Road-marking crews lose hours setting out guide lines on fresh asphalt by hand. We want a road pre-marking robot: a battery-driven machine that follows a surveyed plan by satellite position and paints thin guide lines, which the crew then covers with thermoplastic.

We sell site equipment to marking contractors through dealers. They repair it themselves, with ordinary tools and catalogue spares. Two people unload it from a van and watch it work near traffic, in dust and spray. Stopping it must not depend on software. It is a middle-priced product: cost matters, but a lost shift costs the customer more.

We run a general metalworking shop, with suppliers for castings, mouldings, printing, rubber, springs, coatings, electronics and catalogue parts.

| Need | Target or limit |
|---|---|
| Volume | 300 a year |
| Marking liquid | 5 L, water-based, about 6 kg |
| Line per fill | at least 3 km |
| Speed | 0.7 m/s marking, 1.5 m/s travelling |
| Line position | within 10 mm |
| Lines | two positions, one used at a time; one adjustable at least 125 mm either side of centre |
| Ramp, full | 20° |
| Running time | 10 h a charge, 24 V, 45 W mean |
| Mass without liquid | 23 kg |
| Two-person lift, full | 130 N at the front, 200 N at the rear |
| Width, height | at most 600 and 900 mm |
| Length packed, liquid and its connections off | at most 900 mm |
| Warning light | at least 650 mm up |
| Jolts on road and in van | 5 g |
| Customers' antennas | two discs, 140 mm across, 5/8-11 UNC and TNC, at least 700 mm apart |

# The design

**Ramp, wheels and tipping**

The ramp sizes the drive. My piece list comes to about 26.7 kg, over the target, so I calculate with 32.7 kg full. On 20° that pulls back with 32.7 × 9.81 × sin 20° = 110 N. Gaining speed at 0.5 m/s² adds 16 N and rolling about 6 N.

I choose two driven wheels and one trailing caster. Four driven wheels that steer by skidding would scrub fresh asphalt. A steered axle needs a run-up to every line. Two wheels driven opposite ways turn the machine about the middle of its own axle.

With 290 mm tyres each wheel needs 132 × 0.145 / 2 = 9.6 Nm. A 150 W brushless motor gives 0.48 Nm, and through a 30:1 worm reducer at about 70% that is 10.1 Nm. At 3,000 rpm the wheel turns at 100 rpm, or 1.5 m/s. A coaxial planetary drive would waste less, but two such motors, each 102 mm long, would take 204 of the 230 mm inside the body. The worm lets each motor lie fore and aft beside the body. A spring-applied brake must hold the machine on the ramp, with 110 × 0.145 / 60 = 0.27 Nm at the motor; its torque isn't specified yet.

Road loads must stay off the reducer's own bearings, so each wheel has its own C45 shaft in two 6203 bearings in a turned 6061 housing. The centre of mass should lie about 106 mm ahead of the axle, with the caster 388 mm ahead. A driven wheel then carries 116 N, or 580 N at 5 g. The wheel's middle lies 21 mm outside the outer bearing and the bearings are 30 mm apart, so the outer one takes 580 × 51 / 30 = 1.0 kN. The 17 mm shaft sees 580 × 21 / 482 = 25 MPa. Its 14 mm reducer end carries the 25 Nm peak. Taking the 11 mm left under the keyway as a round, that is about 96 MPa.

The caster fork is S355 plate, welded, on a 17 mm kingpin of 42CrMo4. A kerb blow of 850 N at the wheel's axle loads the lower swivel bearing with 850 × 146 / 26 = 4.8 kN, about its static rating. That is the bearings' limit; at 1.2 kN the pin itself is only at 1,200 × 114 / 482 = 284 MPa.

Tipping is the price of a short machine. With the weight about 234 mm high, the caster lifts at 9.81 × 106 / 234 = 4.4 m/s², and peak torque could give more than twice that. The driver therefore ramps at 0.5 m/s². Two 50 mm rollers behind the axle catch the machine at 22.6° of pitch. Set 8 mm lower, they would touch at the foot of the 20° ramp and unload the driven wheels.

**Antennas far apart, machine short**

The antennas give heading as well as position, so distance between them pays. Across the machine, the 600 mm width would leave only 460 mm between centres. Along it, I get 786 mm: one antenna on a pedestal at the nose, one on a boom 308 mm behind the axle. The rear jet lies 152 mm ahead of the rear antenna, so a 10 mm error at the front antenna moves that jet's line by only 10 × 152 / 786 = 1.9 mm. At the fixed side jet, 206 mm ahead of the axle, it is 6.5 mm. The same error at the rear antenna moves them by 8.1 and 3.5 mm.

A fixed boom makes the machine 1,020 mm long, too long for the van. So it slides in by 166 mm on two 10 mm ground stainless rods, through reamed aluminium blocks, and a thumb screw locks it. The antenna and its carrier weigh about 0.7 kg. At 5 g that is 34 N × 206 mm over two rods, or 36 MPa.

The warning light stands on a 25 mm carbon tube, with its lens 736 to 788 mm up.

**Getting paint to the road**

A 0.6 mm solid stream drifts less than a spray. At 55 mL/min it leaves at 3.2 m/s and lays 1.3 mL a metre. Gravity alone won't do: that speed needs ½ × 1,200 × 3.2² = 0.06 bar, and the jug's head gives about 0.045 before any friction. A diaphragm metering pump feeds two normally closed valves through 6 mm tube, with a strainer ahead of it.

One jet is fixed 169 mm right of centre behind a guard. The other rides on two rods behind the rear wall, ±150 mm, with notches every 25 mm. The offset changes by the job, not by the metre, so a motor there would earn little. The operator keys in the notch; nothing senses it, and a wrong entry paints a wrong line. That stays open until the slide has a position sensor. This jet hangs 77 mm above the road to shorten the stream, still 12 mm above the rollers' lowest points.

The jug is a catalogue 5 L one, in a tray above the lid. A bent stainless tube reaches down from its tap, or about a third of the paint would stay behind. A nylon strap over the jug's handle, screwed to the tray's sides, holds the jug down and opens at a buckle. At 5 g a full jug pulls on it with 6.5 × 9.81 × 5 = 319 N, half of that on each side; the strap is rated at 500 N.

**Folded sheet at 300 a year**

A moulded shell would need large tools for 300 machines a year, and a tube frame would still need panels. I make the body a folded tub of 3 mm 5052-H32, with rear wall, nose shelf and mast gusset welded in. This alloy folds at an inside radius equal to its thickness. The deck is 2 mm, the lid 1.5 mm. Self-clinching nuts give threads that thin sheet can't. Outer sheets are powder coated; the inner trays stay bare.

Round pieces are turned, the sliding blocks are cut from 6061 bar, and handles are bent from rod and tube. The switch box is printed in PA12, as its bosses and openings would otherwise need a mould or much milling. Motors, reducers, wheels, bearings, valves and most electronics are bought; the control board is our own.

The rear handle is 20 mm tube with its ends pressed flat against the tub. At 200 N its rear screw holes see 100 × 144 / 605 = 24 MPa.

**Wires, stopping and service**

The stop button has two contacts. One feeds the contactor's coil, the pump and the valves. The other feeds the motor driver's safe-torque-off input and the brakes. Neither passes through software, and a welded contactor can't defeat the second.

The 24 V, 20 Ah battery lies just behind the bulkhead, as far forward as the caster's swing allows, to hold the nose down. Pump and valves plug into sealed sockets on the tub, and so does the rear antenna. The moving valve's tube and lead run in a loop behind the rear wall.

Assembly starts with the welded tub, then nozzle slide, drives and caster, then deck, guards, wheels and boom. The wired electronics rack and battery go in through the hatch, and the lid closes it. For service the jug comes off and eight screws free the lid. Four more free the battery and its tray. With these out, two more screws undone and its outside leads unplugged, the rack slides forward and lifts out.

**Check against the brief**

- Liquid: met, by a jug of nominally 5 L. Line per fill: met on paper, 5,000 / 55 × 42 m = 3.8 km.
- Speed: met for marking, at 46 rpm. Travelling is to be tested: 1.5 m/s takes 99 rpm at the wheel, and the motor's rated speed gives 100.
- Line within 10 mm: to be tested, above all in cross wind. If both antennas err by 10 mm the same way, nothing is left, so an error budget must come first.
- Lines: met, one fixed and one adjustable by ±150 mm.
- Ramp: torque not shown, as 9.6 of 10.1 Nm rests on a guessed 70%; the reducer's efficiency must be measured. Staying on the caster is to be tested: it lifts there at about 0.8 m/s², so the 0.5 m/s² limit is essential. The stop button's brakes ignore that limit, so the controller caps backing speed; a ramp test must first show up to what speed the rollers still catch the machine. Held nose down, the driven wheels carry 153 N and need a grip of 110 / 153 = 0.72; a wet road may not give it, so the caster needs a brake.
- Running time: 10 h not shown, the 45 W mean missed by 1 W, and both to be tested. With the brakes at full voltage I would expect 55 W while marking, and 480 Wh would last 8.7 h without pauses. So the control board halves their voltage once they have released, which saves 9 of their 12 W: 480 / 46 = 10.4 h. This rests on my 55 W, with 4% to spare, so the draw must be measured over a marking shift, and the electronics must shed at least 1 W.
- Mass: missed, about 26.7 kg against 23. I see no cheap way to save 3.7 kg: would the buyer accept 27 kg if both lifts hold?
- Lift: not shown, as 127 of 130 N and 196 of 200 N rest on an estimated mass and balance. Full, the machine weighs 321 N. The front takes 321 × 336 / 865 = 125 N of it and the rear 196 N; the boom, 1.2 kg with its rods, adds 2 N at the front when pushed in. With a front handle 80 mm shorter, those 127 N would be 140 N. Both ends must still be weighed, the machine lightened if either is over, and the nose sheet load-tested with this long handle.
- Width and height: met, 564 and 801 mm.
- Packed length: met, 882 mm over the handles.
- Warning light: met, 736 mm at its lowest edge.
- Jolts: missed until the jug's rack is worked out, and the rest to be tested. The rack and the lid under it must be calculated for a full jug at 5 g, sideways too, and braced if they need it; the model has no such bracing. Upward jolts leave the shafts and boom rods ample margin: 25 and 36 MPa, where both steels yield at 200 or more. But 580 N sideways at the road, on top of the upward load, would put 580 × 186 / 20 = 5.4 kN on a wheel bearing if each pair sat 20 mm apart. That is over its static rating of about 4.8 kN unless the tyre slips first. So they sit 30 mm apart: 580 × 196 / 30 = 3.8 kN. The rack, the caster's brake and the cap on backing speed hold up the release.
- Antennas: met, 786 mm apart on 5/8-11 studs.
- Volume: suits these processes; not costed, which must be done before release.
- Dust and spray: not shown. The body is sealed, but motors, pump and valves need a stated protection class, and the whole a spray test.
- Repair: most wearing parts are catalogue spares, but the control board is our own; dealers must be asked to stock it.

design.py (build123d, millimetres) builds the pieces and their assembly, and ends with product, the parts list, where each made piece names the folder of its shop programs. Its other words: bodies: what moves as one, the first standing still; joins: how the copies of a body hold; joints: a tree, each at 0 in the pose drawn; holds_by: the pair that keeps a setting, or hand, or load; stops: copies that meet at the end of a range; couples: gears, screws, belts and cables; rolls: how it runs on the floor; cables: drawn only; order: each copy with the way it comes from, and how far; show: about six seconds of the product at work; along: threaded on before the wire is fixed; carries: the load of its use; yearly: how many are made in a year; spec: the ratings, loads, sizes and flows of such a product; drives: what moves each axis; tools: tool points with their payload; unit: two parts of one bought reducer or screw. Part 1 of 4:

FILE: design.py
"""Road pre-marking robot: two driven wheels, a caster, two RTK antennas and a 5 L paint jug.

+x is forward and -y the robot's right. The origin lies on the road under the middle of the drive axle; the sheet-metal
body is drawn about that origin, so that mating pieces share their hole patterns.
"""

import functools
import math

from build123d import *


ADD, CUT = Mode.ADD, Mode.SUBTRACT
UP, DOWN, FORE, AFT, LEFT, RIGHT = (0, 0, 1), (0, 0, -1), (1, 0, 0), (-1, 0, 0), (0, 1, 0), (0, -1, 0)
SIDES = (-1, 1)  # right, left

# Standard threads
PITCH = {3: 0.5, 4: 0.7, 5: 0.8, 6: 1, 10: 1.5, 12: 1.75}
CLEAR, COUNTERBORE = {3: 3.4, 4: 4.5, 5: 5.5, 6: 6.6}, {5: 10, 6: 11}
CLINCH = {4: (5.4, 7.9, 2), 5: (6.4, 8.7, 2), 6: (8.7, 11, 4)}  # self-clinching nuts: shank, body, height
STANDOFF_D = {3: 4.2, 4: 7.1}
STANDOFF_H = 10
UNC_D, UNC_PITCH = 15.875, 2.309  # 5/8-11 UNC, the survey antenna thread
G34_D, G34_PITCH = 26.44, 1.814  # G3/4, tap and hose adaptor
JET_D, JET_PITCH = 10, 1  # M10 x 1, valve outlet and jets
PANEL_D = 22  # 22 mm panel switches
SOCKETS = {"lead": (8, 1, 13), "coax": (11.11, 0.907, 14)}  # M8 x 1 and TNC (7/16-28 UNEF) panel sockets: thread, pitch, flats
WASHERS = {"wheel": (6.4, 12, 1.6), "lid": (4.3, 9, 0.8), "paint": (10.2, 14, 1)}  # bore, outside, thickness
RELIEF = {"M10": (7.7, 2.5), "M12": (9.4, 3.15), "UNC": (12.6, 4.15)}  # thread reliefs: diameter, width
GROOVE, CIRCLIP_T = (42.5, 1.85), 1.75  # for DIN 472 circlips 40: diameter, width

# Axes
TYRE_D, TYRE_W, TRACK, TREADS = 290, 62, 490, 44
AXLE_Z = TYRE_D / 2
CASTER_D, CASTER_W, SWIVEL_X, TRAIL = 180, 46, 428, 40
CASTER_X, CASTER_Z = SWIVEL_X - TRAIL, CASTER_D / 2
SLIDE_TRAVEL = 150  # nozzle, to each side

# Tub, rear wall and nose shelf
TUB_T, TUB_HALF, TUB_LIP = 3, 118, 91
REAR_X, BULKHEAD_X, NOSE_X = -100, 280, 508
FLOOR_Z, SHELF_Z, TUB_TOP = 100, 211, 260
FLOOR_TOP, SHELF_TOP, TUB_IN = FLOOR_Z + TUB_T, SHELF_Z + TUB_T, TUB_HALF - TUB_T
LIP_X, WALL_TOP = -50, TUB_TOP - 2 * TUB_T  # the lips run out at the nose and end above the walls' tops, so their bends need no relief
GUSSET_T, GUSSET_WAIST = TUB_TOP - WALL_TOP, (-72, 52)

# Deck and lid
DECK_T, DECK_HALF, DECK_REAR, TAPER_X, TAPER = 2, 163, -102, 100, 5.4
DECK_Z = TUB_TOP + DECK_T
DECK_FLANGE_X, DECK_FLANGE_H = (110, 462), 20
HATCH_X, HATCH_HALF = (78, 368), 88
LID_T, LID_X, LID_HALF, LID_KINK, LID_CORNER, LID_SKIRT = 1.5, (-15, 405), 135, 240, 12, 9
LID_NOTCH = (60, 52)  # front and half width: with the boom out, the lid lifts straight up past it
LID_Z = TUB_TOP + STANDOFF_H
LID_TOP = LID_Z + LID_T
GASKET_T, GASKET_W, PAD_T = 11, 11.5, 14  # free thicknesses of the foam, which is squeezed to 8 and 9.5

# Guards
FENDER_T, FENDER_Z, FENDER_Y, FENDER_KNEE, FENDER_FOOT, FENDER_SKIRT = 2, 315, 282, 208, (163, 141), 44
FENDER_HALVES = (83, 93, 100)  # half lengths at the skirt, the knee and the foot
GUARD_T, GUARD_TOE, GUARD_NOSE, GUARD_REAR = 2, (256, 86), (506, 214), 274
BOX_X, BOX_OUT, BOX_KNEES = (172, 241), 31, (231, 180)
FRONT_T, FRONT_HALF = 2, 123
HANDLE_D, HANDLE_HALF, HANDLE_BEND, HANDLE_TAP = 14, 62, 24, 15
FRONT_HANDLE_Z, FRONT_REACH = 231, 125  # the reach keeps the lift at the front under 130 N
GRIP_D, GRIP_WALL, GRIP_BEND = 20, 2, 50  # the rear handle's tube; its grip lies behind the stowed antenna, 60 under the rods
GRIP_START, GRIP_LEG, GRIP_DROP, GRIP_REACH = (-52, TUB_HALF + GRIP_D / 2, 242), 95, 22, 90  # level legs, then down at an angle
GRIP_FLAT, GRIP_HOLES, GRIP_DRAIN = 48, (10, 34), 4

# Rack, tray and jug
RACK_T, RACK_L, RACK_FOOT, RACK_KNEES, RACK_LIP = 2, 288, 93, (70, 61), 38
TRAY_T, TRAY_X, TRAY_HALF, TRAY_Z, TRAY_H = 1.5, (-1, 291), 87, 357, 41
RACK_X = sum(TRAY_X) / 2
JUG_X, JUG_HALF, JUG_Z, JUG_WALL = (2, 288), 84, TRAY_Z + TRAY_T, 1
JUG_SHOULDER, JUG_SCOOP, JUG_TOP, NECK_X, NECK_D, NECK_TOP = 463, 446, 485, 57, 90, 490
JUG_SECTIONS = [(94, JUG_SHOULDER, 20), (104, JUG_SHOULDER + 3, 22), (116, JUG_TOP - 9, 34), (130, JUG_TOP - 2, 44), (148, JUG_TOP - 8, 36), (168, JUG_SCOOP + 10, 22),
                (190, JUG_SCOOP, 20), (212, JUG_SCOOP + 7, 22), (232, JUG_TOP - 12, 28), (250, JUG_TOP - 2, 33), (265, JUG_TOP, 34)]  # x, top, shoulder radius
JUG_STRAP_W, JUG_STRAP_T, JUG_STRAP_Z, JUG_STRAP_TOP, JUG_STRAP_R = 20, 1.5, TRAY_Z + 8, JUG_TOP - 1.5, 38  # its screws sit low, where the jug's rounded edge leaves room for their nuts
TAP_Z, TAP_X = 397, -27
PICKUP_D, PICKUP_WALL, PICKUP_BEND, PICKUP_GAP, TAP_TAIL = 10, 1, 24, 3, 18
HOSE_D, HOSE_BORE, HOSE_GRIP, COUPLING_L = 17, 13, 16, 56  # 1/2 inch garden hose
HOSE_LEAD, HOSE_LOOP = 65, [(-260, -75, 380), (-315, -95, 370)]  # it leaves both couplings in line and bows past the rear antenna
UPPER_COUPLING_X, LOWER_COUPLING_X = -94, -174
STRAINER, BRACKET_T = (-146, -124, 284), 3
STRAINER_FOOT = DECK_Z + BRACKET_T - STRAINER[2]

# Switch box
SWITCH_X, SWITCH_HALF, SWITCH_H, SWITCH_WALL = (308, 357), 81, 17, 2.5
SWITCH_SEAL, SWITCH_SQUEEZE, SWITCH_WINDOW = 1.5, 0.3, (17, 69)
SWITCH_MID, SWITCH_Z = sum(SWITCH_X) / 2, LID_TOP + SWITCH_SEAL - SWITCH_SQUEEZE + SWITCH_H
STOP_Y, KEY_Y, GAUGE_Y, GAUGE_CUT = -54, -8, 48, (26, 34)
GAUGE_SEAL, GAUGE_SEAT = 1, 0.8  # its gasket, free and squeezed

# Antennas, boom and mast
ANTENNA_D, ANTENNA_SEAT, ANTENNA_X, STUD_D, STUD_COLLAR, STUD_L = 140, 305, (478, -308), 24, 4, 18
TNC_R, TNC_DROP, TNC_TURN = 40, 4, (150, -102)
PEDESTAL_T, PEDESTAL_X, PEDESTAL_HALVES = 2, (452, 503), (26, 39, 60)
SADDLE_T, SADDLE_Z, SADDLE_HALF, SADDLE_FOOT, SADDLE_NOSE = 2, 297, 29.5, 49, 22
ROD_D, ROD_L, ROD_HALF, BOOM_Z = 10, 336, 12, 285
ROD_R, GUIDE_D = ROD_D / 2 - 0.01, ROD_D + 0.03  # the rods are ground to f7; the guides that they slide in are reamed oversize
BLOCK, BLOCK_X = (50, 50, 20), (DECK_REAR, -22)  # length, width, height; the two rear faces
BLOCK_SCREWS, BAR_TAP, BAR_R = (13, 37), 11, 3
CARRIER, CARRIER_X, CARRIER_SEAT, CARRIER_WEB, STUD_WEB = (77, 55, 35), -268, 25, 10, 8
YOKE, YOKE_SEAT, YOKE_WEB, YOKE_R = (28, 45, 22), 15, 8, 8
YOKE_X = BLOCK_X[1] + BLOCK[0]
BOOM_TRAVEL = BLOCK_X[0] - CARRIER_X
MAST, MAST_D, MAST_TOP = (-75, 76), 25, 730
FOOT_D, FOOT_T, FOOT_SOCKET, FOOT_H, FOOT_PCD, FOOT_BORE = 50, 5, 31, 40, 40, 18
PUCK = (-76, -101)
WHIP_X, WHIP_Z, WHIP_LEAN = (296, 326), 228, (-34, 7)

# Drive: places are distances from the centre plane
REDUCER_W, WORM_OFFSET, RATIO, MOTOR_X, PILOT_D = 64, 50, 30, 58, 50
REDUCER_Y, HOUSING_Y = TUB_HALF + REDUCER_W / 2, TUB_HALF + REDUCER_W
DRIVE_BOLTS = [(x, z) for x in (-36, 36) for z in (-24, 24)]
MOTOR_PCD, MOTOR_FLANGE, MOTOR_LEADS = 70, 7, (28, 50)
B6203, B6001 = (17, 40, 12, 24.4), (12, 28, 8, 17.1)  # bore, outside, width, inner ring
BEARING_GAP, SPACER_L, SEAL = 18, 8, (24, 35, 7)  # the gap keeps the wheel bearings within their static rating when 580 N strikes a tyre sideways
HOUSING_D, HOUSING_FLANGE, HOUSING_BODY, HOUSING_L = 102, 8, 48, 55.5
BEARING_Y = (HOUSING_Y + 6, HOUSING_Y + 6 + B6203[2] + BEARING_GAP)
HUB_Y, HUB_D, HUB_BOSS, HUB_FLANGE, HUB_L, HUB_PILOT = BEARING_Y[1] + B6203[2] + SPACER_L, 76, 4, 10, 18, 40
SHAFT_Y, SHAFT_D, SHAFT_COLLAR, SHAFT_THREAD = 125, 14, (22, 4), 18
KEY_W, KEY_SINK, KEY_ROOM, KEYS = 5, 3, 2.3, ((40, 152), (12, HUB_Y + 8.5))  # DIN 6885 5 x 5: length, middle
RIM_D, RIM_W, RIM_PAD, WHEEL_PCD, WHEEL_TURN, SPOKE_TURN = 208, 52, 9, 58, 9, 28
RIM_SEAT = HUB_Y + HUB_BOSS + HUB_FLANGE

# Anti-tip rollers, behind the drive wheels. They stay off the road at the foot of a 20 degree ramp, and meet road or kerb before the rear jet does
ROLLER, ROLLER_D, ROLLER_W, ROLLER_BOLT = (-180, 90), 50, 19, (8, 20, 15)  # shoulder screw: shoulder, its length, M6 end
ARM_T, ARM_Y, ARM_KNEE = 5, HOUSING_Y + HOUSING_FLANGE, (-66, 135)

# Caster. The swivel's 6203 bearings take 850 N at the wheel's axle within their static rating; the kingpin bears 1.2 kN at 280 MPa
FORK_T, FORK_IN, FORK_Z, FORK_HALF, FORK_TAB, CROWN_T = 5, 60, 196, 26, 10, 6
CASTER_HUB, SWIVEL_GAP, SWIVEL_Z = 44, 14, FORK_Z + 3
SWIVEL_D, SWIVEL_BODY, SWIVEL_FLANGE, SWIVEL_L, SWIVEL_PCD, SWIVEL_BORE = 86, 50, 7, 46, 70, 34
SWIVEL_BEARINGS = (FORK_Z + SPACER_L, FORK_Z + SPACER_L + B6203[2] + SWIVEL_GAP)
KINGPIN_GRIP, AXLE_GRIP, PIN_HEAD_H = CROWN_T + SPACER_L + 2 * B6203[2] + SWIVEL_GAP, FORK_IN + 2 * FORK_T, 6
PINS = {"kingpin": (B6203[0], KINGPIN_GRIP, 26, 22, 12, 17), "axle": (B6001[0], AXLE_GRIP, 20, 17, 10, 14)}  # seat, grip, head, flats, thread, its length

# Nozzle slide and paint circuit
SLIDE_T, SLIDE_X, SLIDE_Z, SLIDE_H, INDEX_PITCH = 3, -125, 180, 46, 25
CARRIAGE, CARRIAGE_BACK, CARRIAGE_LOCK_X = (70, 30, 45), -20, 19  # along the rods, fore and aft, high; its rear face from the rods
SLIDE_ROD_L = 2 * SLIDE_TRAVEL + CARRIAGE[0]
BUSH, STEADY_W, STEADY_TOP = (10.05, 12, 10), 10.2, -6  # two bushes guide it on the upper rod; the lower rod only steadies it, in a slot
VALVE, VALVE_HOLES, VALVE_HOLE_Z, VALVE_DROP, COIL_L = (30, 30, 22), 9, 25, 27, 26  # wide, high, deep
ELBOW_H, ELBOW_L, ELBOW_THREAD = 27, 14, 5
JET_SPIGOT, JET_TAP = 12, 13
EXTENSION_L, EXTENSION_D, EXTENSION_BORE = 50, 6, 3  # it brings the rear jet down near the road
# The pump meters 55 mL/min: 1.3 mL a metre at 0.7 m/s, or 3.8 km on 5 L. The stream leaves at 3.2 m/s; jet, valve and tubes
# take 0.7 bar with paint of 0.1 Pa s and up to 3.2 bar with 0.5 Pa s, under the pump's 4 bar.
JET_BORE, JET_L = 0.6, 24
PUMP_Y, PUMP_Z, PUMP_PORTS = 15, 128, ((11, 30), (-11, 7))  # inlet and outlet: up from its middle, out from the wall
TUBE_D, CLIP_H, CLIP_TAB, TEE_Y, TEE_H, TEE_HOLE = 6, 4.5, 11, -80, 14, (-10, 10)
LOOP_Z, SIDE_TUBE_Z = SLIDE_Z - VALVE_DROP + VALVE[1] + ELBOW_H, 240

# Electrics
BATTERY_X, BATTERY_HALF, BATTERY_H, STRAP_T, STRAP_HALF, STRAP_FOOT = (154, 274), 84, 100, 1.5, 25, 22
BATTERY_Z, BATTERY_MID = FLOOR_TOP + STRAP_T, sum(BATTERY_X) / 2
# Power tray, posts and electronics tray are one rack, wired on the bench. It slides aft under two keyhole studs and is held by two screws in the hatch.
POWER_T, POWER_X, POWER_HALF, POWER_DRAW = 1.5, (-64, 128), HATCH_HALF - 2, 147
POWER_TOP, KEYHOLE = FLOOR_TOP + POWER_T, (5, 8)  # neck, head
DRIVER_X, CONTACTOR, IMU, FUSES = 80, (-22, 54), (-22, -10), (112, 0)
RADIO_X, RADIO_Y, CONVERTERS = (356, 326), -50, ((356, 48), (322, 48))
POST_L, SHELF_TRAY_T, SHELF_TRAY_FRONT, SHELF_TONGUE, CABLE_WINDOW = 70, 2, 96, 44, (-50, -32, -68, -14)
TRAY_UNDER = POWER_TOP + POST_L
BOARD_T, BOARD_Z = 1.6, TRAY_UNDER + STANDOFF_H
BOARD, BOARD_SIZE, BOARD_HOLES = (35, -45), (118, 76), (54, 33)
COMPUTER, COMPUTER_HOLES, COMPUTER_PORTS = (-14, 38), (38, 24), 22
RECEIVER, RECEIVER_HOLES, RECEIVER_PORTS = (68, 38), (19, 32), ((17, -10), (17, 10), (-15, -20), (-15, 20))  # rear and front antenna, data, supply
PLUGS = {"lid": (52, -16), "paint": (52, 7), "beacon": (52, 22), "supply": (32, -30), "contactor": (-30, -30), "driver": (-52, -12), "imu": (-52, 12),
         "computer": (-36, 30), "converters": (-14, 30), "radio": (8, 30)}  # no two are of one kind
GROMMETS = {"large": (8, 16, 20), "small": (4, 12, 16)}
DRAIN_D = 8


# Places

def at(point, way=UP, across=None):
    """A place whose z points along way."""
    across = across or (LEFT if abs(way[0]) > 0.9 else FORE)
    return Location(Plane(origin=point, x_dir=across, z_dir=way))


def sunk(places, depth):
    return [p * Pos(0, 0, -depth) for p in places]


def behind(places, grip):
    """The far side of a screwed stack, facing away from it."""
    return [p * Pos(0, 0, -grip) * Rot(180, 0, 0) for p in places]


def ring(pcd, count=4, start=45):
    return [(pcd / 2 * math.cos(a), pcd / 2 * math.sin(a)) for a in (math.radians(start + 360 * k / count) for k in range(count))]


def corners(centre, half):
    return [(centre[0] + i * half[0], centre[1] + j * half[1]) for i in SIDES for j in SIDES]


def on_level(points, z):
    return [at((x, y, z)) for x, y in points]


def half_width(x, half=DECK_HALF, start=TAPER_X):
    return half - (x - start) * math.tan(math.radians(TAPER))


def flank(side, x, z, out=0):
    """On the outer face of the deck's tapered flange, looking outward, with x forward."""
    sin, cos = math.sin(math.radians(TAPER)), math.cos(math.radians(TAPER))
    return at((x, side * half_width(x), z), (sin, side * cos, 0), (cos, -side * sin, 0)) * Pos(0, 0, out)


def axle(side, y, turn=0):
    return at((0, side * y, AXLE_Z), (0, side, 0)) * Rot(0, 0, turn)


def motor(side):
    return at((MOTOR_X, side * REDUCER_Y, AXLE_Z + WORM_OFFSET), FORE, DOWN)


def swivel(z):
    return at((SWIVEL_X, 0, z))


def caster(y):
    return at((CASTER_X, y, CASTER_Z), LEFT)


RACK_TURN = [Location(), Pos(2 * RACK_X, 0, 0) * Rot(0, 0, 180)]
SLIDE_VALVE = at((SLIDE_X + CARRIAGE_BACK, 0, SLIDE_Z - VALVE_DROP), AFT, RIGHT)
SIDE_VALVE = flank(-1, 205, FLOOR_Z + JET_L + 1, BOX_OUT - GUARD_T - DECK_T) * Rot(0, 180, 0)
PUMP, TEE = at((REAR_X, PUMP_Y, PUMP_Z), AFT, RIGHT), at((REAR_X, TEE_Y, PUMP_Z + PUMP_PORTS[1][0]), AFT, RIGHT)
CARRIAGE_AT = at((SLIDE_X, 0, SLIDE_Z), AFT, RIGHT)
ANTENNAS = [at((x, 0, ANTENNA_SEAT + STUD_COLLAR)) * Rot(0, 0, turn) for x, turn in zip(ANTENNA_X, TNC_TURN)]
WHIPS = [flank(-1, x, WHIP_Z, -DECK_T) for x in WHIP_X]
VALVE_OUTLET = Pos(0, 0, VALVE[2] / 2) * Rot(90, 0, 0)
PAST_WASHER = Pos(0, 0, WASHERS["paint"][2])
PAINT_SEATS = [valve * VALVE_OUTLET for valve in (SIDE_VALVE, SLIDE_VALVE)]
EXTENSION = PAINT_SEATS[1] * PAST_WASHER
JET_SEATS = [PAINT_SEATS[0], EXTENSION * Pos(0, 0, EXTENSION_L)]
VALVE_INLET = at((0, VALVE[1], VALVE[2] / 2), LEFT, UP)
ELBOWS = [SIDE_VALVE * VALVE_INLET, SLIDE_VALVE * VALVE_INLET * Rot(0, 0, -90)]
WEB_CLIPS = [at((REAR_X - SLIDE_T, y, SLIDE_Z + 14), AFT, LEFT) for y in (STRAINER[1] + 12, TEE_Y)]
CLIPS = [*WEB_CLIPS, at((REAR_X, 0, LOOP_Z), AFT, UP), at((110, -TUB_HALF, SIDE_TUBE_Z), RIGHT, DOWN)]
LEAD_CLIP = at((411, 23, TUB_TOP), DOWN, RIGHT)  # under the deck, it keeps the front antenna's lead off the kingpin
FUSE_BLOCK = at((*FUSES, TRAY_UNDER + SHELF_TRAY_T))
ROLLERS = [at((ROLLER[0], s * ARM_Y, ROLLER[1]), (0, -s, 0)) for s in SIDES]  # on the arms' inner faces
ROLLER_SEATS = sunk(ROLLERS, -WASHERS["wheel"][2])  # an M6 washer lies between the screw's shoulder and the arm
KEYHOLES = on_level([(POWER_X[0] + 8, s * 40) for s in SIDES], FLOOR_TOP)

# Screw patterns: each place is the face under a head
DECK_SCREWS = on_level([(x, s * 101) for x in (45, 255, 345) for s in SIDES], DECK_Z)
DECK_REAR_SCREW = on_level([(-85, -62)], DECK_Z)
LID_SCREWS = on_level([(x, s * 110) for x in (8, 150, 198) for s in SIDES] + [(384, s * 82) for s in SIDES], LID_TOP + WASHERS["lid"][2])
FENDER_SCREWS = on_level([(x, s * 149) for s in SIDES for x in (-75, 0, 75)], DECK_Z + FENDER_T)
GUARD_SCREWS = {s: [flank(s, x, 249) for x in (304, 438)] for s in SIDES}
BOX_SCREWS = [flank(-1, x, 249) for x in (160, 222)]
FRONT_SCREWS = [at((NOSE_X + FRONT_T, s * 104, z), FORE) for s in SIDES for z in (228, 250)]
FRONT_HANDLE_SCREWS = [at((NOSE_X - TUB_T, s * HANDLE_HALF, FRONT_HANDLE_Z), AFT) for s in SIDES]
REAR_HANDLE_SCREWS = [at((GRIP_START[0] - u, s * (TUB_HALF + 2 * GRIP_WALL), GRIP_START[2]), (0, s, 0)) for s in SIDES for u in GRIP_HOLES]
PEDESTAL_SCREWS = on_level([(x, s * 51) for x in (461, 494) for s in SIDES], DECK_Z + PEDESTAL_T)
SADDLE_REAR_SCREWS = on_level([(-83, s * 40) for s in SIDES], DECK_Z + SADDLE_T)
SADDLE_FRONT_SCREWS = on_level([(-32, s * 40) for s in SIDES], DECK_Z + SADDLE_T)
BLOCK_TOP_SCREWS = on_level([(x + dx, 0) for x in BLOCK_X for dx in BLOCK_SCREWS], SADDLE_Z)
BOOM_LOCK = at((BLOCK_X[1] + BLOCK[0] / 2, ROD_HALF + ROD_R, BOOM_Z), LEFT)
MAST_SCREWS = on_level([(MAST[0] + x, MAST[1] + y) for x, y in ring(FOOT_PCD)], DECK_Z + FOOT_T)
BRACKET_SCREWS = on_level([(x, -131) for x in (-92, -72)], DECK_Z + BRACKET_T)
STRAINER_SCREWS = [at((STRAINER[0] + x, STRAINER[1] + 30, DECK_Z), DOWN) for x in (-9, 9)]
RACK_SCREWS = [t * at((RACK_X + x, -83, LID_TOP + RACK_T)) for t in RACK_TURN for x in (-128, 128)]
TRAY_SCREWS = [t * at((RACK_X + x, -47, JUG_Z)) for t in RACK_TURN for x in (-137, 137)]  # under the jug's rounded ends
JUG_STRAP_SCREWS = [at((RACK_X, s * (TRAY_HALF + JUG_STRAP_T), JUG_STRAP_Z), (0, s, 0)) for s in SIDES]
SWITCH_SCREWS = [at((x, y, LID_Z), DOWN) for x, y in corners((SWITCH_MID, 0), (18, 74.5))]
DRIVE_SEATS = [at((x, s * ARM_Y, AXLE_Z + z), (0, s, 0)) for s in SIDES for x, z in DRIVE_BOLTS]
DRIVE_SCREWS, ARM_SCREWS = [p for p in DRIVE_SEATS if p.position.X > 0], sunk([p for p in DRIVE_SEATS if p.position.X < 0], -ARM_T)
MOTOR_SCREWS = [motor(s) * Pos(x, y, MOTOR_FLANGE) for s in SIDES for x, y in ring(MOTOR_PCD)]
WHEEL_BOLTS = [axle(s, RIM_SEAT + RIM_PAD + WASHERS["wheel"][2], WHEEL_TURN) * Pos(x, y, 0) for s in SIDES for x, y in ring(WHEEL_PCD)]
SWIVEL_SCREWS = [at((SWIVEL_X + x, y, SHELF_Z - SWIVEL_FLANGE), DOWN) for x, y in ring(SWIVEL_PCD)]
SLIDE_SCREWS = [at((REAR_X - SLIDE_T, y, SLIDE_Z), AFT) for y in (-98, -35, 35, 98)]
SLIDE_ROD_SCREWS = [at((SLIDE_X, s * (SLIDE_ROD_L / 2 + SLIDE_T), SLIDE_Z + z * ROD_HALF), (0, s, 0)) for s in SIDES for z in SIDES]
CARRIER_SCREWS = [at((CARRIER_X - CARRIER_SEAT - CARRIER_WEB, s * ROD_HALF, BOOM_Z), AFT) for s in SIDES]
YOKE_SCREWS = [at((YOKE_X + YOKE_SEAT + YOKE_WEB, s * ROD_HALF, BOOM_Z), FORE) for s in SIDES]
SLIDE_VALVE_SCREWS, SIDE_VALVE_NUTS = ([v * Pos(s * VALVE_HOLES, VALVE_HOLE_Z, VALVE[2]) for s in SIDES] for v in (SLIDE_VALVE, SIDE_VALVE))
EAR_T = 3  # mounting ears of the bought modules
PUMP_SCREWS = [PUMP * Pos(s * 60, 0, EAR_T) for s in SIDES]
TEE_SCREW = [TEE * Pos(*TEE_HOLE, TEE_H)]
CLIP_SCREWS = [clip * Pos(CLIP_TAB, 0, EAR_T) for clip in CLIPS]
LEAD_CLIP_SCREW = behind([LEAD_CLIP * Pos(CLIP_TAB, 0, 0)], DECK_T)
STRAP_SCREWS = on_level([(BATTERY_X[0] - 15, s * 15) for s in SIDES], BATTERY_Z + STRAP_T)
STRAP_FRONT_SCREWS = on_level([(BULKHEAD_X + 15, s * 15) for s in SIDES], SHELF_TOP + STRAP_T)
DRIVER_HOLES, CONTACTOR_HOLES, FUSE_HOLES, IMU_HOLES = corners((-24, 0), (17, 63)), [(0, -25), (0, 25)], [(0, -35), (0, 35)], [(0, -22), (0, 22)]
RADIO_HOLES, CONVERTER_HOLES = [(0, -36), (0, 36)], [(0, -34), (0, 34)]
POWER_UNITS = (((DRIVER_X, 0), DRIVER_HOLES), (CONTACTOR, CONTACTOR_HOLES), (IMU, IMU_HOLES))
SHELF_UNITS = [((x, RADIO_Y), RADIO_HOLES) for x in RADIO_X] + [(c, CONVERTER_HOLES) for c in CONVERTERS]
MODULE_NUTS, SHELF_SCREWS = (on_level([(c[0] + x, c[1] + y) for c, holes in units for x, y in holes], z + EAR_T) for units, z in ((POWER_UNITS, POWER_TOP), (SHELF_UNITS, SHELF_TOP)))
FUSE_NUTS = [FUSE_BLOCK * Pos(x, y, EAR_T) for x, y in FUSE_HOLES]
POSTS = [(x, s * 78) for x in (-56, 73) for s in SIDES]
POST_SCREWS, POWER_SCREWS = on_level(POSTS, TRAY_UNDER + SHELF_TRAY_T), on_level([(POWER_X[1] - 8, s * 78) for s in SIDES], POWER_TOP)
POWER_STUDS = sunk(MODULE_NUTS, EAR_T + POWER_T) + on_level(POSTS, FLOOR_TOP)
BOARD_SCREWS = on_level(corners(BOARD, BOARD_HOLES) + corners(COMPUTER, COMPUTER_HOLES) + corners(RECEIVER, RECEIVER_HOLES), BOARD_Z + BOARD_T)
HANDLE_ENDS = [at((0, s * HANDLE_HALF, 0), AFT) for s in SIDES]
BLOCK_TAPS, BLOCK_LOCK = on_level([(x, 0) for x in BLOCK_SCREWS], BLOCK[2] / 2), at((BLOCK[0] / 2, BLOCK[1] / 2, 0), LEFT)
CARRIAGE_TAPS, CARRIAGE_LOCK = on_level([(s * VALVE_HOLES, VALVE_HOLE_Z - VALVE_DROP) for s in SIDES], -CARRIAGE_BACK), at((CARRIAGE_LOCK_X, ROD_HALF, -CARRIAGE_BACK))

# Cable ways through the tub
LEAD_Z = 129
LARGE_GROMMETS = [at((MOTOR_X + x, s * TUB_HALF, LEAD_Z), (0, s, 0)) for s in SIDES for x in MOTOR_LEADS]
SIDE_GROMMETS = [at((x - 2, -TUB_HALF, WHIP_Z), RIGHT) for x in WHIP_X]
# Pump, valves and rear antenna plug in from outside; x is the way that the angled plug's lead leaves
LEAD_SOCKETS = [at((REAR_X, 98, 142), AFT, DOWN), at((REAR_X, -24, 224), AFT, LEFT), at((262, -TUB_HALF, 186), RIGHT, AFT)]  # pump, slide valve, side valve
COAX_SOCKET = at((REAR_X, -88, 238), AFT)
DRAIN = at((-82, 0, FLOOR_Z), DOWN)
DECK_GROMMET = at((436, 40, DECK_Z))
MAST_GROMMET = at((*MAST, TUB_TOP))
CHARGE = at((REAR_X, 92, 238), AFT)


# Features

def sketch(plane, points):
    """A polygon of (u, v) or (u, v, corner radius) on a plane."""
    with BuildSketch(plane) as drawn:
        Polygon(*[p[:2] for p in points], align=None)
        for radius in sorted({p[2] for p in points if len(p) > 2 and p[2]}):
            fillet([v for v in drawn.vertices() for p in points if p[2:] == (radius,) and math.dist((v.X, v.Y), p[:2]) < 1e-4], radius)
    return drawn.sketch


def rectangle(u0, u1, v0, v1, radius=0):
    return [(u0, v0, radius), (u1, v0, radius), (u1, v1, radius), (u0, v1, radius)]


def prism(plane, points, depth, mode=ADD):
    extrude(sketch(plane, points), amount=depth, dir=plane.z_dir, mode=mode)


def block(x0, x1, y0, y1, z0, z1, radius=0, mode=ADD):
    prism(Plane.XY.offset(z0), rectangle(x0, x1, y0, y1, radius), z1 - z0, mode)


def rounds(d, places, z0, z1, mode=ADD):
    """A cylinder at each place, from z0 to z1 along its axis."""
    with Locations(*[p * Pos(0, 0, (z0 + z1) / 2) for p in places]):
        Cylinder(d / 2, abs(z1 - z0), mode=mode)


def barrel(d, start, way, length, mode=ADD):
    rounds(d, [at(start, way)], 0, length, mode)


def pierce(d, places, depth=12):
    rounds(d, places, -depth, 0.5, CUT)


def turned(profile, place=Location(), mode=ADD):
    """Revolves a profile of (radius, z) about a place's axis."""
    frame = Plane(place)
    revolve(sketch(Plane(frame.origin, frame.x_dir, -frame.y_dir), profile), Axis(frame.origin, frame.z_dir), mode=mode)


def drill_point(d):
    return d / 2 / math.tan(math.radians(59))


def tapped(d, places, depth, pitch=None):
    """Blind tapped holes: the thread at its major diameter, the core three pitches deeper."""
    pitch = pitch or PITCH[d]
    core, floor = d - pitch, depth + 3 * pitch
    for place in places:
        turned([(0, 0), (d / 2, 0), (d / 2, -depth), (core / 2, -depth), (core / 2, -floor), (0, -floor - drill_point(core))], place, CUT)


def folds(plane, section, t, spans):
    """Adds the bends of a folded section, inside radius t. The metal lies left of the section line, and each bend runs over its span
    along the plane's normal. Gives each wall's plane (u along the bends, v from its first corner) and the v where its flat begins and ends."""
    points = [Vector(*p) for p in section]
    ways = [(b - a).normalized() for a, b in zip(points, points[1:])]
    left = lambda way: Vector(-way.Y, way.X)
    setbacks = [0]
    for corner, before, after, (u0, u1) in zip(points[1:], ways, ways[1:], spans):
        turn = math.atan2(before.cross(after).Z, before.dot(after))
        radius, hand = (2 * t, 1) if turn > 0 else (t, -1)
        setbacks.append(radius * math.tan(abs(turn) / 2))
        centre = corner - before * setbacks[-1] + left(before) * (hand * radius)
        rays = [left(way) * -hand for way in (before, (before + after).normalized(), after)]
        with BuildSketch(plane.offset(u0)) as sector:
            with BuildLine():
                inner, outer = (ThreePointArc(*[centre + ray * r for ray in rays]) for r in (t, 2 * t))
                Line(inner @ 0, outer @ 0)
                Line(inner @ 1, outer @ 1)
            make_face()
        extrude(sector.sketch, amount=u1 - u0, dir=plane.z_dir)
    world = lambda v: plane.x_dir * v.X + plane.y_dir * v.Y
    return [(Plane(plane.origin + world(a), plane.z_dir, world(left(way))), v0, (b - a).length - v1)
            for a, b, way, v0, v1 in zip(points, points[1:], ways, setbacks, setbacks[1:] + [0])]


def flange(a, b, way, t):
    """Adds a square bend along the outer corner line a to b, toward way; the panel lies on the side (b - a) x way. Gives the flange's plane, u from a."""
    along = Vector(b) - Vector(a)
    plane = Plane(a, Vector(way).cross(along.normalized()), along.normalized())
    return folds(plane, [(-10, 0), (0, 0), (0, 10)], t, [(0, along.length)])[1][0], along.length


def truss(plane, count, pitch, base, height, t):
    """A row of triangular windows about the plane's origin, pointing up and down in turn."""
    for k in range(count):
        u, v = (k - (count - 1) / 2) * pitch, height / 2 * (-1) ** k
        prism(plane, [(u - base / 2, v, 0.8), (u + base / 2, v, 0.8), (u, -v, 0.8)], t, CUT)


def inset(points, by):
    """An anticlockwise outline moved inward."""
    moved = []
    for before, here, after in zip(points[-1:] + points[:-1], points, points[1:] + points[:1]):
        a, b = ((Vector(*q) - Vector(*p)).normalized() for p, q in ((before, here), (here, after)))
        shift = Vector(-a.Y - b.Y, a.X + b.X) * (by / (1 + a.dot(b)))
        moved.append((here[0] + shift.X, here[1] + shift.Y))
    return moved


# Chassis

def make_tub():
    t = TUB_T
    with BuildPart() as tub:
        floor, wall, top = folds(Plane.YZ, [(0, FLOOR_Z), (TUB_HALF, FLOOR_Z), (TUB_HALF, TUB_TOP), (TUB_LIP, TUB_TOP)], t, [(REAR_X, BULKHEAD_X + 8), (LIP_X, NOSE_X)])
        prism(floor[0], rectangle(REAR_X, BULKHEAD_X + 8, 0, floor[2]), t)
        nose = SHELF_Z - FLOOR_Z
        prism(wall[0], [(REAR_X, wall[1]), (BULKHEAD_X + 8, wall[1]), (BULKHEAD_X + 8, 20, 6), (345, nose - 6, 10), (NOSE_X - 24, nose - 6, 10), (NOSE_X - 12, nose - 2, 6), (NOSE_X, nose - 2),
                        (NOSE_X, wall[2]), (REAR_X, wall[2])], t)
        prism(top[0], rectangle(LIP_X, NOSE_X, *top[1:]), t)
        mirror(about=Plane.XZ)
        pierce(PILOT_D + 0.3, [axle(s, TUB_HALF) for s in SIDES])
        pierce(CLINCH[6][0], sunk(DRIVE_SEATS, HOUSING_FLANGE + REDUCER_W) + REAR_HANDLE_SCREWS)
        pierce(CLINCH[5][0], DECK_SCREWS + STRAP_SCREWS + POWER_SCREWS)
        pierce(CLINCH[4][0], CLIP_SCREWS[3:] + KEYHOLES)
        pierce(GROMMETS["large"][1], LARGE_GROMMETS)
        pierce(GROMMETS["small"][1], SIDE_GROMMETS)
        pierce(SOCKETS["lead"][0] + 0.2, LEAD_SOCKETS[2:])
        pierce(DRAIN_D, [DRAIN])
    return tub.part


def make_rear_wall():
    with BuildPart() as rear:
        prism(Plane.YZ.offset(REAR_X), [(-TUB_IN, FLOOR_TOP, TUB_T), (TUB_IN, FLOOR_TOP, TUB_T), (TUB_IN, WALL_TOP), (-TUB_IN, WALL_TOP)], TUB_T)
        pierce(CLINCH[4][0], PUMP_SCREWS + CLIP_SCREWS[:3] + sunk(TEE_SCREW, TEE_H))
        pierce(CLINCH[5][0], SLIDE_SCREWS)
        pierce(SOCKETS["lead"][0] + 0.2, LEAD_SOCKETS[:2])
        pierce(SOCKETS["coax"][0] + 0.2, [COAX_SOCKET])
        pierce(16.2, [CHARGE])
    return rear.part


GUSSET_TAPS = on_level([(p.position.X, p.position.Y) for p in MAST_SCREWS + SADDLE_REAR_SCREWS + DECK_REAR_SCREW], TUB_TOP)


def make_mast_gusset():  # lies on the three walls and closes the brim behind the lips; carries mast and saddle
    x, y = GUSSET_WAIST
    half = [(x, y - 10, 6), (LIP_X, y, 4), (LIP_X, TUB_HALF), (REAR_X, TUB_HALF)]
    with BuildPart() as gusset:
        prism(Plane.XY.offset(WALL_TOP), half + [(p[0], -p[1], *p[2:]) for p in half[::-1]], GUSSET_T)
        pierce(GROMMETS["small"][1], [MAST_GROMMET])
        pierce(23, on_level([PUCK], TUB_TOP))  # room for the puck's nut
        pierce(4, GUSSET_TAPS)
    return gusset.part


def make_nose_shelf():
    t, span = TUB_T, (-TUB_IN, TUB_IN)
    with BuildPart() as shelf:
        bulkhead, level, upstand = folds(Plane.XZ, [(BULKHEAD_X, FLOOR_TOP), (BULKHEAD_X, SHELF_Z), (NOSE_X, SHELF_Z), (NOSE_X, TUB_TOP)], t, [span, span])
        prism(bulkhead[0], [(-TUB_IN, 0, t), (TUB_IN, 0, t), (TUB_IN, bulkhead[2]), (-TUB_IN, bulkhead[2])], t)
        prism(level[0], rectangle(*span, *level[1:]), t)
        half = [(TUB_IN, upstand[1]), (TUB_IN, upstand[2] - t, t), (TUB_LIP, upstand[2] - t), (TUB_LIP, upstand[2])]  # stepped under the tub's lips
        prism(upstand[0], half + [(-p[0], *p[1:]) for p in half[::-1]], t)
        pierce(SWIVEL_BODY + 0.4, [swivel(SHELF_TOP)])
        pierce(CLINCH[6][0], SWIVEL_SCREWS)
        pierce(CLINCH[5][0], FRONT_SCREWS + STRAP_FRONT_SCREWS)
        pierce(CLINCH[4][0], SHELF_SCREWS)
        pierce(CLEAR[6], FRONT_HANDLE_SCREWS)
    return shelf.part


def make_front_plate():
    with BuildPart() as plate:
        prism(Plane.YZ.offset(NOSE_X), rectangle(-FRONT_HALF, FRONT_HALF, SHELF_Z + 1, DECK_Z, 2), FRONT_T)
        pierce(CLEAR[5], FRONT_SCREWS)
        pierce(CLEAR[6], FRONT_HANDLE_SCREWS)
    return plate.part


def make_front_handle():
    with BuildPart() as handle:
        with BuildLine():
            FilletPolyline((0, -HANDLE_HALF), (FRONT_REACH, -HANDLE_HALF), (FRONT_REACH, HANDLE_HALF), (0, HANDLE_HALF), radius=HANDLE_BEND)
        with BuildSketch(Plane.YZ):
            with Locations((-HANDLE_HALF, 0)):
                Circle(HANDLE_D / 2)
        sweep()
        tapped(6, HANDLE_ENDS, HANDLE_TAP)
    return handle.part


def make_rear_handle():
    """A tube whose ends are pressed flat, flush with their inner sides, to lie on the tub's walls."""
    (x, y, z), drop = GRIP_START, math.radians(GRIP_DROP)
    flat, round_x = x - GRIP_FLAT, x - GRIP_FLAT - 1.2 * GRIP_D
    wide = math.pi * (GRIP_D - GRIP_WALL) / 2 + GRIP_WALL
    leg = [(round_x, z), (x - GRIP_LEG, z), (x - GRIP_LEG - GRIP_REACH * math.cos(drop), z - GRIP_REACH * math.sin(drop))]
    with BuildPart() as handle:
        with BuildLine():
            FilletPolyline(*[(u, -y, v) for u, v in leg], *[(u, y, v) for u, v in leg[::-1]], radius=GRIP_BEND)
        with BuildSketch(Plane((round_x, -y, z), z_dir=AFT)):
            Circle(GRIP_D / 2)
            Circle(GRIP_D / 2 - GRIP_WALL, mode=CUT)
        sweep()
        for s in SIDES:
            pressed, tube = Plane((flat, s * (TUB_HALF + GRIP_WALL), z), UP, FORE), Plane((round_x, s * y, z), UP, FORE)
            for wall, mode in ((0, ADD), (GRIP_WALL - 0.05, CUT)):
                with BuildSketch(pressed) as shut:
                    SlotOverall(wide - 2 * wall, 2 * (GRIP_WALL - wall))
                with BuildSketch(tube) as open_:
                    SlotOverall(GRIP_D - 2 * wall + 0.2, GRIP_D - 2 * wall)
                loft([shut.sketch, open_.sketch], mode=mode)
                if not wall:
                    extrude(shut.sketch, amount=GRIP_FLAT, dir=FORE)
        pierce(CLEAR[6], REAR_HANDLE_SCREWS, 2 * GRIP_WALL)
        barrel(GRIP_DRAIN, (leg[-1][0], 0, leg[-1][1]), (math.sin(drop), 0, -math.cos(drop)), GRIP_D, CUT)
    return handle.part


# Deck, lid and guards

def make_deck():
    t, (x0, x1) = DECK_T, DECK_FLANGE_X
    edge = lambda x: half_width(x) - 2 * t / math.cos(math.radians(TAPER))
    with BuildPart() as deck:
        prism(Plane.XY.offset(TUB_TOP), [(DECK_REAR, 0), (NOSE_X, 0), (NOSE_X, edge(NOSE_X), 2), (TAPER_X + 3, edge(TAPER_X + 3)), (TAPER_X, DECK_HALF), (DECK_REAR, DECK_HALF, 4)], t)
        plane, length = flange((x1, half_width(x1), DECK_Z), (x0, half_width(x0), DECK_Z), DOWN, t)
        prism(plane, [(0, 2 * t), (length, 2 * t), (length, 7), (length - 10, DECK_FLANGE_H, 2), (13, DECK_FLANGE_H, 2), (0, 7)], t)
        mirror(about=Plane.XZ)
        block(*HATCH_X, -HATCH_HALF, HATCH_HALF, TUB_TOP, DECK_Z, 12, CUT)
        pierce(CLEAR[5], DECK_SCREWS + GUARD_SCREWS[-1] + GUARD_SCREWS[1] + BOX_SCREWS, 3)
        pierce(CLEAR[4], SADDLE_REAR_SCREWS + DECK_REAR_SCREW + MAST_SCREWS + LEAD_CLIP_SCREW)
        pierce(CLINCH[5][0], FENDER_SCREWS)
        pierce(CLINCH[4][0], PEDESTAL_SCREWS + SADDLE_FRONT_SCREWS + BRACKET_SCREWS)
        pierce(STANDOFF_D[4], LID_SCREWS, 14)
        pierce(12.2, on_level([PUCK], DECK_Z))
        pierce(GROMMETS["small"][1], [DECK_GROMMET])
        pierce(GROMMETS["small"][2] + 2, on_level([MAST], DECK_Z))
    return deck.part


def lid_outline():
    rear, front = LID_X
    nose = lambda x: half_width(x, LID_HALF, LID_KINK)
    left = [(front, nose(front) - LID_CORNER), (front - LID_CORNER, nose(front - LID_CORNER)), (LID_KINK, LID_HALF), (rear, LID_HALF)]
    return [(x, -y) for x, y in left[::-1]] + left


def switch_window(z0, z1):
    x, y = SWITCH_WINDOW
    block(SWITCH_MID - x, SWITCH_MID + x, -y, y, z0, z1, 4, CUT)


def make_lid():
    t, (notch, half) = LID_T, LID_NOTCH
    panel = inset(lid_outline(), 2 * t)
    rim = [(panel[0][0], -half), *panel, (panel[0][0], half)]
    with BuildPart() as lid:
        prism(Plane.XY.offset(LID_Z), rim + [(notch, half, 4), (notch, -half, 4)], t)
        for a, b in zip(rim, rim[1:]):
            a, b = Vector(*a, LID_TOP), Vector(*b, LID_TOP)
            way = (b - a).normalized()
            out = way.cross(Vector(UP)) * (2 * t)
            plane, length = flange(a + out + way, b + out - way, DOWN, t)
            prism(plane, [(0, 2 * t), (length, 2 * t), (length, LID_SKIRT, 1), (0, LID_SKIRT, 1)], t)
        switch_window(LID_Z, LID_TOP)
        pierce(CLEAR[4], LID_SCREWS, 3)
        pierce(CLINCH[5][0], RACK_SCREWS, 4)
        pierce(CLEAR[3], SWITCH_SCREWS, 3)
    return lid.part


def gasket_outlines():
    notch, half = LID_NOTCH
    outline = lid_outline() + [(LID_X[0], half), (notch, half), (notch, -half), (LID_X[0], -half)]
    return [[(*p, radius) for p in inset(outline, by)] for by, radius in ((4, 8), (4 + GASKET_W, 4))]


def make_lid_gasket():
    outer, inner = gasket_outlines()
    with BuildPart() as gasket:
        prism(Plane.XY, outer, GASKET_T)
        prism(Plane.XY, inner, GASKET_T, CUT)
    return gasket.part


def make_fender():
    t, (outer, knee, foot), level = FENDER_T, FENDER_HALVES, DECK_Z + FENDER_T
    section = [(-FENDER_FOOT[1], level), (-FENDER_FOOT[0], level), (-FENDER_KNEE, FENDER_Z), (-FENDER_Y, FENDER_Z), (-FENDER_Y, FENDER_Z - FENDER_SKIRT)]
    with BuildPart() as fender:
        sole, slope, top, skirt = folds(Plane.YZ, section, t, [(-h, h) for h in (foot, knee, outer)])
        prism(sole[0], [(-foot, sole[2]), (-foot, 0, 4), (foot, 0, 4), (foot, sole[2])], t)
        for (plane, v0, v1), h0, h1 in ((slope, foot, knee), (top, knee, outer)):
            prism(plane, [(-h0, v0), (h0, v0), (h1, v1), (-h1, v1)], t)
        prism(skirt[0], [(-outer, skirt[1]), (outer, skirt[1]), (outer, 30, 4), (outer - 10, FENDER_SKIRT, 3), (10 - outer, FENDER_SKIRT, 3), (-outer, 30, 4)], t)
        truss(Plane(skirt[0].from_local_coords((0, 22, 0)), AFT, skirt[0].z_dir), 13, 9.8, 14, 12, t)
        for u in (-56, 0, 56):  # windows
            prism(slope[0], rectangle(u - 22, u + 22, 34, 52, 4), t, CUT)
        pierce(CLEAR[5], FENDER_SCREWS[:3])
    return fender.part


def along_flank(x):
    return (x - TAPER_X) / math.cos(math.radians(TAPER))


def make_guard(side):
    face = Plane(flank(-1, TAPER_X, 0, -DECK_T - GUARD_T))
    toe, nose, rear, top = (along_flank(GUARD_TOE[0]), GUARD_TOE[1]), (along_flank(GUARD_NOSE[0]), GUARD_NOSE[1]), along_flank(GUARD_REAR), TUB_TOP - 2.5
    slope = math.atan2(nose[1] - toe[1], nose[0] - toe[0])
    on_slope = lambda u, v: (toe[0] + u * math.cos(slope) - v * math.sin(slope), toe[1] + u * math.sin(slope) + v * math.cos(slope))
    with BuildPart() as guard:
        prism(face, [(*toe, 2), (*nose, 2), (nose[0], top, 2), (rear, top, 3), (rear, 134, 14), (*on_slope(42, 16), 3), (*on_slope(12, 14), 3)], GUARD_T)
        truss(Plane(face.from_local_coords((*on_slope(132, 21), 0)), face.x_dir * math.cos(slope) + face.y_dir * math.sin(slope), face.z_dir), 11, 14.5, 23, 17, GUARD_T)
        pierce(CLINCH[5][0], GUARD_SCREWS[-1])
        if side < 0:
            pierce(6.5, [flank(-1, x, WHIP_Z) for x in WHIP_X])  # SMA bulkheads
        else:
            mirror(about=Plane.XZ, mode=Mode.REPLACE)
    return guard.part


def make_right_guard():
    return make_guard(-1)


def make_left_guard():
    return make_guard(1)


def make_valve_guard():
    t, (x0, x1), top = GUARD_T, map(along_flank, BOX_X), TUB_TOP - 2.5
    face = Plane(flank(-1, TAPER_X, 0, -DECK_T))
    section = [(0, top), (0, BOX_KNEES[0]), (-BOX_OUT, BOX_KNEES[1]), (-BOX_OUT, FLOOR_Z)]
    with BuildPart() as guard:
        strip, slope, skirt = folds(Plane(face.origin, -face.z_dir, face.x_dir), section, t, [(x0 - 14, x1), (x0, x1)])
        prism(strip[0], [(x0 - 21, 0, 2), (x1, 0, 2), (x1, strip[2]), (x0 - 14, strip[2]), (x0 - 21, 16, 2)], t)
        prism(slope[0], [(x0 - 14, slope[1]), (x1, slope[1]), (x1, slope[2]), (x0, slope[2]), (x0, 26, 6)], t)
        prism(skirt[0], [(x0, skirt[1]), (x1, skirt[1]), (x1, skirt[2], 3), (x0, skirt[2], 3)], t)
        pierce(CLINCH[5][0], BOX_SCREWS)
        pierce(4, sunk(SIDE_VALVE_NUTS, VALVE[2]), 3)
    return guard.part


# Rack and tank tray

def make_rack_side():
    t, x0, x1 = RACK_T, RACK_X - RACK_L / 2, RACK_X + RACK_L / 2
    section = [(-RACK_FOOT, LID_TOP), (-RACK_KNEES[0] + t, LID_TOP), (-RACK_KNEES[1] + t, TRAY_Z - t), (-RACK_LIP, TRAY_Z - t)]
    with BuildPart() as side:
        foot, wall, top = folds(Plane.YZ, section, t, [(x0, x1)] * 2)
        prism(foot[0], [(x0, foot[2]), (x0, 10), (x0 + 10, 0), (x1 - 10, 0), (x1, 10), (x1, foot[2])], t)
        prism(wall[0], rectangle(x0, x1, *wall[1:]), t)
        prism(top[0], [(x0, top[1]), (x1, top[1]), (x1, top[2], 3), (x0, top[2], 3)], t)
        for s in SIDES:
            prism(wall[0], rectangle(RACK_X + s * 15, RACK_X + s * 116, 14, 70, 6), t, CUT)
        pierce(CLEAR[5], RACK_SCREWS[:2])
        pierce(CLINCH[4][0], TRAY_SCREWS[:2], 4)
    return side.part


def make_tank_tray():
    t, (x0, x1), h, b = TRAY_T, TRAY_X, TRAY_HALF, 2 * TRAY_T
    with BuildPart() as tray:
        block(x0 + b, x1 - b, b - h, h - b, TRAY_Z, JUG_Z)
        for s in SIDES:
            start, end = (x0 + b + 1, x1 - b - 1)[::s]
            plane, length = flange((start, s * h, TRAY_Z), (end, s * h, TRAY_Z), UP, t)
            prism(plane, [(0, b), (length, b), (length, b + 2), (length + 2, b + 2), (length + 2, TRAY_H), (-2, TRAY_H), (-2, b + 2), (0, b + 2)], t)
            for k in SIDES:
                prism(plane, rectangle(length / 2 + k * 11, length / 2 + k * 135, 12, 31, 3), t, CUT)
        for x, s in zip(TRAY_X, SIDES):
            plane, length = flange((x, s * (h - b - 1), TRAY_Z), (x, -s * (h - b - 1), TRAY_Z), UP, t)
            prism(plane, [(0, b), (length, b), (length, b + 2), (length + b + 1, b + 2), (length + b + 1, TRAY_H, 2), (-b - 1, TRAY_H, 2), (-b - 1, b + 2), (0, b + 2)], t)
            if s < 0:  # room for the tap
                prism(plane, rectangle(length / 2 - 23, length / 2 + 23, 18, TRAY_H + 12, 10), t, CUT)
        pierce(CLEAR[4], TRAY_SCREWS)
        pierce(CLINCH[4][0], JUG_STRAP_SCREWS)
    return tray.part

def make_switch_box():
    half, w = (SWITCH_X[1] - SWITCH_X[0]) / 2, SWITCH_WALL
    bosses = [Pos(p.position.X - SWITCH_MID, p.position.Y, 0) for p in SWITCH_SCREWS]
    with BuildPart() as box:
        block(-half, half, -SWITCH_HALF, SWITCH_HALF, 0, SWITCH_H, 3)
        fillet(box.faces().sort_by(Axis.Z)[-1].edges(), 1)
        block(w - half, half - w, w - SWITCH_HALF, SWITCH_HALF - w, 0, SWITCH_H - w, 1, CUT)
        rounds(9, bosses, 0, SWITCH_H - w)
        rounds(2.2, bosses, 0, 11, CUT)
        pierce(PANEL_D + 0.4, on_level([(0, STOP_Y), (0, KEY_Y)], SWITCH_H))
        block(-GAUGE_CUT[0] / 2, GAUGE_CUT[0] / 2, GAUGE_Y - GAUGE_CUT[1] / 2, GAUGE_Y + GAUGE_CUT[1] / 2, 0, SWITCH_H, 0, CUT)
    return box.part


def make_switch_box_gasket():
    with BuildPart() as gasket:
        block(*SWITCH_X, -SWITCH_HALF, SWITCH_HALF, 0, SWITCH_SEAL, 3)
        switch_window(0, SWITCH_SEAL)
        pierce(CLEAR[3], on_level([(p.position.X, p.position.Y) for p in SWITCH_SCREWS], SWITCH_SEAL))
    return gasket.part


# Antenna mounts, boom and mast

def make_pedestal():
    t, (x0, x1), (top, knee, foot) = PEDESTAL_T, PEDESTAL_X, PEDESTAL_HALVES
    with BuildPart() as pedestal:
        sole, leg, table = folds(Plane.YZ, [(foot, DECK_Z + t), (knee, DECK_Z + t), (top, ANTENNA_SEAT), (0, ANTENNA_SEAT)], t, [(x0, x1), (x0 + 2, x1 - 2)])
        prism(sole[0], [(x0, sole[2]), (x0, 0, 5), (x1, 0, 5), (x1, sole[2])], t)
        prism(leg[0], [(x0, leg[1]), (x1, leg[1]), (x1 - 2, leg[2]), (x0 + 2, leg[2])], t)
        prism(table[0], rectangle(x0 + 2, x1 - 2, *table[1:]), t)
        mirror(about=Plane.XZ)
        pierce(CLEAR[4], PEDESTAL_SCREWS)
        pierce(CLEAR[6], [at((ANTENNA_X[0], 0, ANTENNA_SEAT))])
    return pedestal.part


def make_antenna_stud():  # 5/8-11 UNC
    r, collar, root, neck = UNC_D / 2, STUD_D / 2, RELIEF["UNC"][0] / 2, STUD_COLLAR + RELIEF["UNC"][1]
    with BuildPart() as stud:
        turned([(0, 0), (collar - 0.5, 0), (collar, 0.5), (collar, STUD_COLLAR), (root, STUD_COLLAR), (root, neck), (r, neck), (r, STUD_L - 1.5), (r - 1.5, STUD_L), (0, STUD_L)])
        rounds(6, [Location()], 0, STUD_L, CUT)
    return stud.part


def make_saddle():
    t, level = SADDLE_T, DECK_Z + SADDLE_T
    heel, toe, high = -91, -22, SADDLE_Z - level
    with BuildPart() as saddle:
        sole, leg, top = folds(Plane.YZ, [(SADDLE_FOOT, level), (SADDLE_HALF, level), (SADDLE_HALF, SADDLE_Z), (0, SADDLE_Z)], t, [(heel, toe), (DECK_REAR, SADDLE_NOSE)])
        prism(sole[0], [(heel, sole[2]), (heel, 0, 4), (toe, 0, 4), (toe, sole[2])], t)
        prism(leg[0], [(heel, leg[1]), (toe, leg[1]), (toe, 11, 2), (SADDLE_NOSE - 8, 11, 2), (SADDLE_NOSE, leg[2] - 4), (SADDLE_NOSE, leg[2]), (DECK_REAR, leg[2]), (DECK_REAR, high - 7)], t)
        prism(top[0], rectangle(DECK_REAR, SADDLE_NOSE, *top[1:]), t)
        mirror(about=Plane.XZ)
        pierce(CLEAR[4], SADDLE_REAR_SCREWS + SADDLE_FRONT_SCREWS + BLOCK_TOP_SCREWS, 3)
        rounds(CLEAR[5], [BOOM_LOCK], 0, 20, CUT)
    return saddle.part


def bar(size, x0, z_mid=0, radius=BAR_R):
    """A length of rectangular bar along x, from x0."""
    length, wide, high = size
    prism(Plane.YZ.offset(x0), rectangle(-wide / 2, wide / 2, z_mid - high / 2, z_mid + high / 2, radius), length)


def rod_bores(x, way, depth, d=ROD_D):
    """Two reamed bores for the rods, with their lead-in."""
    r, mouth = d / 2, ROD_D / 2 + 0.5
    for s in SIDES:
        turned([(0, 0), (mouth, 0), (r, r - mouth), (r, -depth), (0, -depth)], at((x, s * ROD_HALF, 0), way), CUT)


def make_boom_block():
    length, wide, _ = BLOCK
    with BuildPart() as guide:
        bar(BLOCK, 0)
        rod_bores(length, FORE, length, GUIDE_D)
        rod_bores(0, AFT, 1, GUIDE_D)
        tapped(4, BLOCK_TAPS, BAR_TAP)
        pierce(5, [BLOCK_LOCK], wide / 2 - ROD_HALF)
    return guide.part


def make_carrier():
    length, wide, high = CARRIER
    top = ANTENNA_SEAT - BOOM_Z
    screws, stud = [at((-length, s * ROD_HALF, 0), AFT) for s in SIDES], [at((ANTENNA_X[1] - CARRIER_X, 0, top - high), DOWN)]
    with BuildPart() as carrier:
        bar(CARRIER, -length, top - high / 2)
        rod_bores(0, FORE, CARRIER_SEAT)
        pierce(CLEAR[5], screws, length)
        pierce(COUNTERBORE[5], screws, length - CARRIER_SEAT - CARRIER_WEB)
        pierce(CLEAR[6], stud, high)
        pierce(COUNTERBORE[6], stud, high - STUD_WEB)
    return carrier.part


def make_yoke():
    screws = [at((YOKE[0], s * ROD_HALF, 0), FORE) for s in SIDES]
    with BuildPart() as yoke:
        bar(YOKE, 0, radius=YOKE_R)
        rod_bores(0, AFT, YOKE_SEAT)
        pierce(CLEAR[5], screws, YOKE[0])
        pierce(COUNTERBORE[5], screws, YOKE[0] - YOKE_SEAT - YOKE_WEB)
    return yoke.part


def make_mast_foot():
    r = MAST_D / 2 + 0.05
    with BuildPart() as foot:
        turned([(FOOT_BORE / 2, 0), (FOOT_D / 2, 0), (FOOT_D / 2, FOOT_T - 0.5), (FOOT_D / 2 - 0.5, FOOT_T), (FOOT_SOCKET / 2, FOOT_T), (FOOT_SOCKET / 2, FOOT_H - 1), (FOOT_SOCKET / 2 - 1, FOOT_H),
                (r + 0.5, FOOT_H), (r, FOOT_H - 0.5), (r, FOOT_T), (FOOT_BORE / 2, FOOT_T)])
        pierce(CLEAR[4], on_level(ring(FOOT_PCD), FOOT_T))
    return foot.part


# Drive

def shaft_steps():
    """Along the wheel shaft from its inner end: the collar's two faces, the end of the 17 mm seat, and the tip."""
    collar, seat_end = BEARING_Y[0] - SHAFT_Y, HUB_Y + HUB_L - 1 - SHAFT_Y
    return collar - SHAFT_COLLAR[1], collar, seat_end, seat_end + SHAFT_THREAD


def keyway(place, length, depth, mode=CUT):
    with BuildSketch(Plane(place)) as slot:
        SlotOverall(length, KEY_W)
    extrude(slot.sketch, amount=depth, mode=mode)


def key_seats():
    return [at((d / 2 - KEY_SINK, 0, y - SHAFT_Y), FORE, UP) for d, (_, y) in zip((SHAFT_D, B6203[0]), KEYS)]


def make_wheel_shaft():
    back, collar, seat_end, tip = shaft_steps()
    inner, seat, rim = SHAFT_D / 2 - 0.01, B6203[0] / 2, SHAFT_COLLAR[0] / 2
    root, neck = RELIEF["M12"][0] / 2, seat_end + RELIEF["M12"][1]
    with BuildPart() as shaft:
        turned([(0, 0), (inner - 1, 0), (inner, 1), (inner, back), (rim, back), (rim, collar), (seat, collar), (seat, seat_end - 0.5), (seat - 0.5, seat_end),
                (root, seat_end), (root, neck), (6, neck), (6, tip - 1.2), (4.8, tip), (0, tip)])
        for place, (length, _) in zip(key_seats(), KEYS):
            keyway(place, length, KEY_W)
    return shaft.part
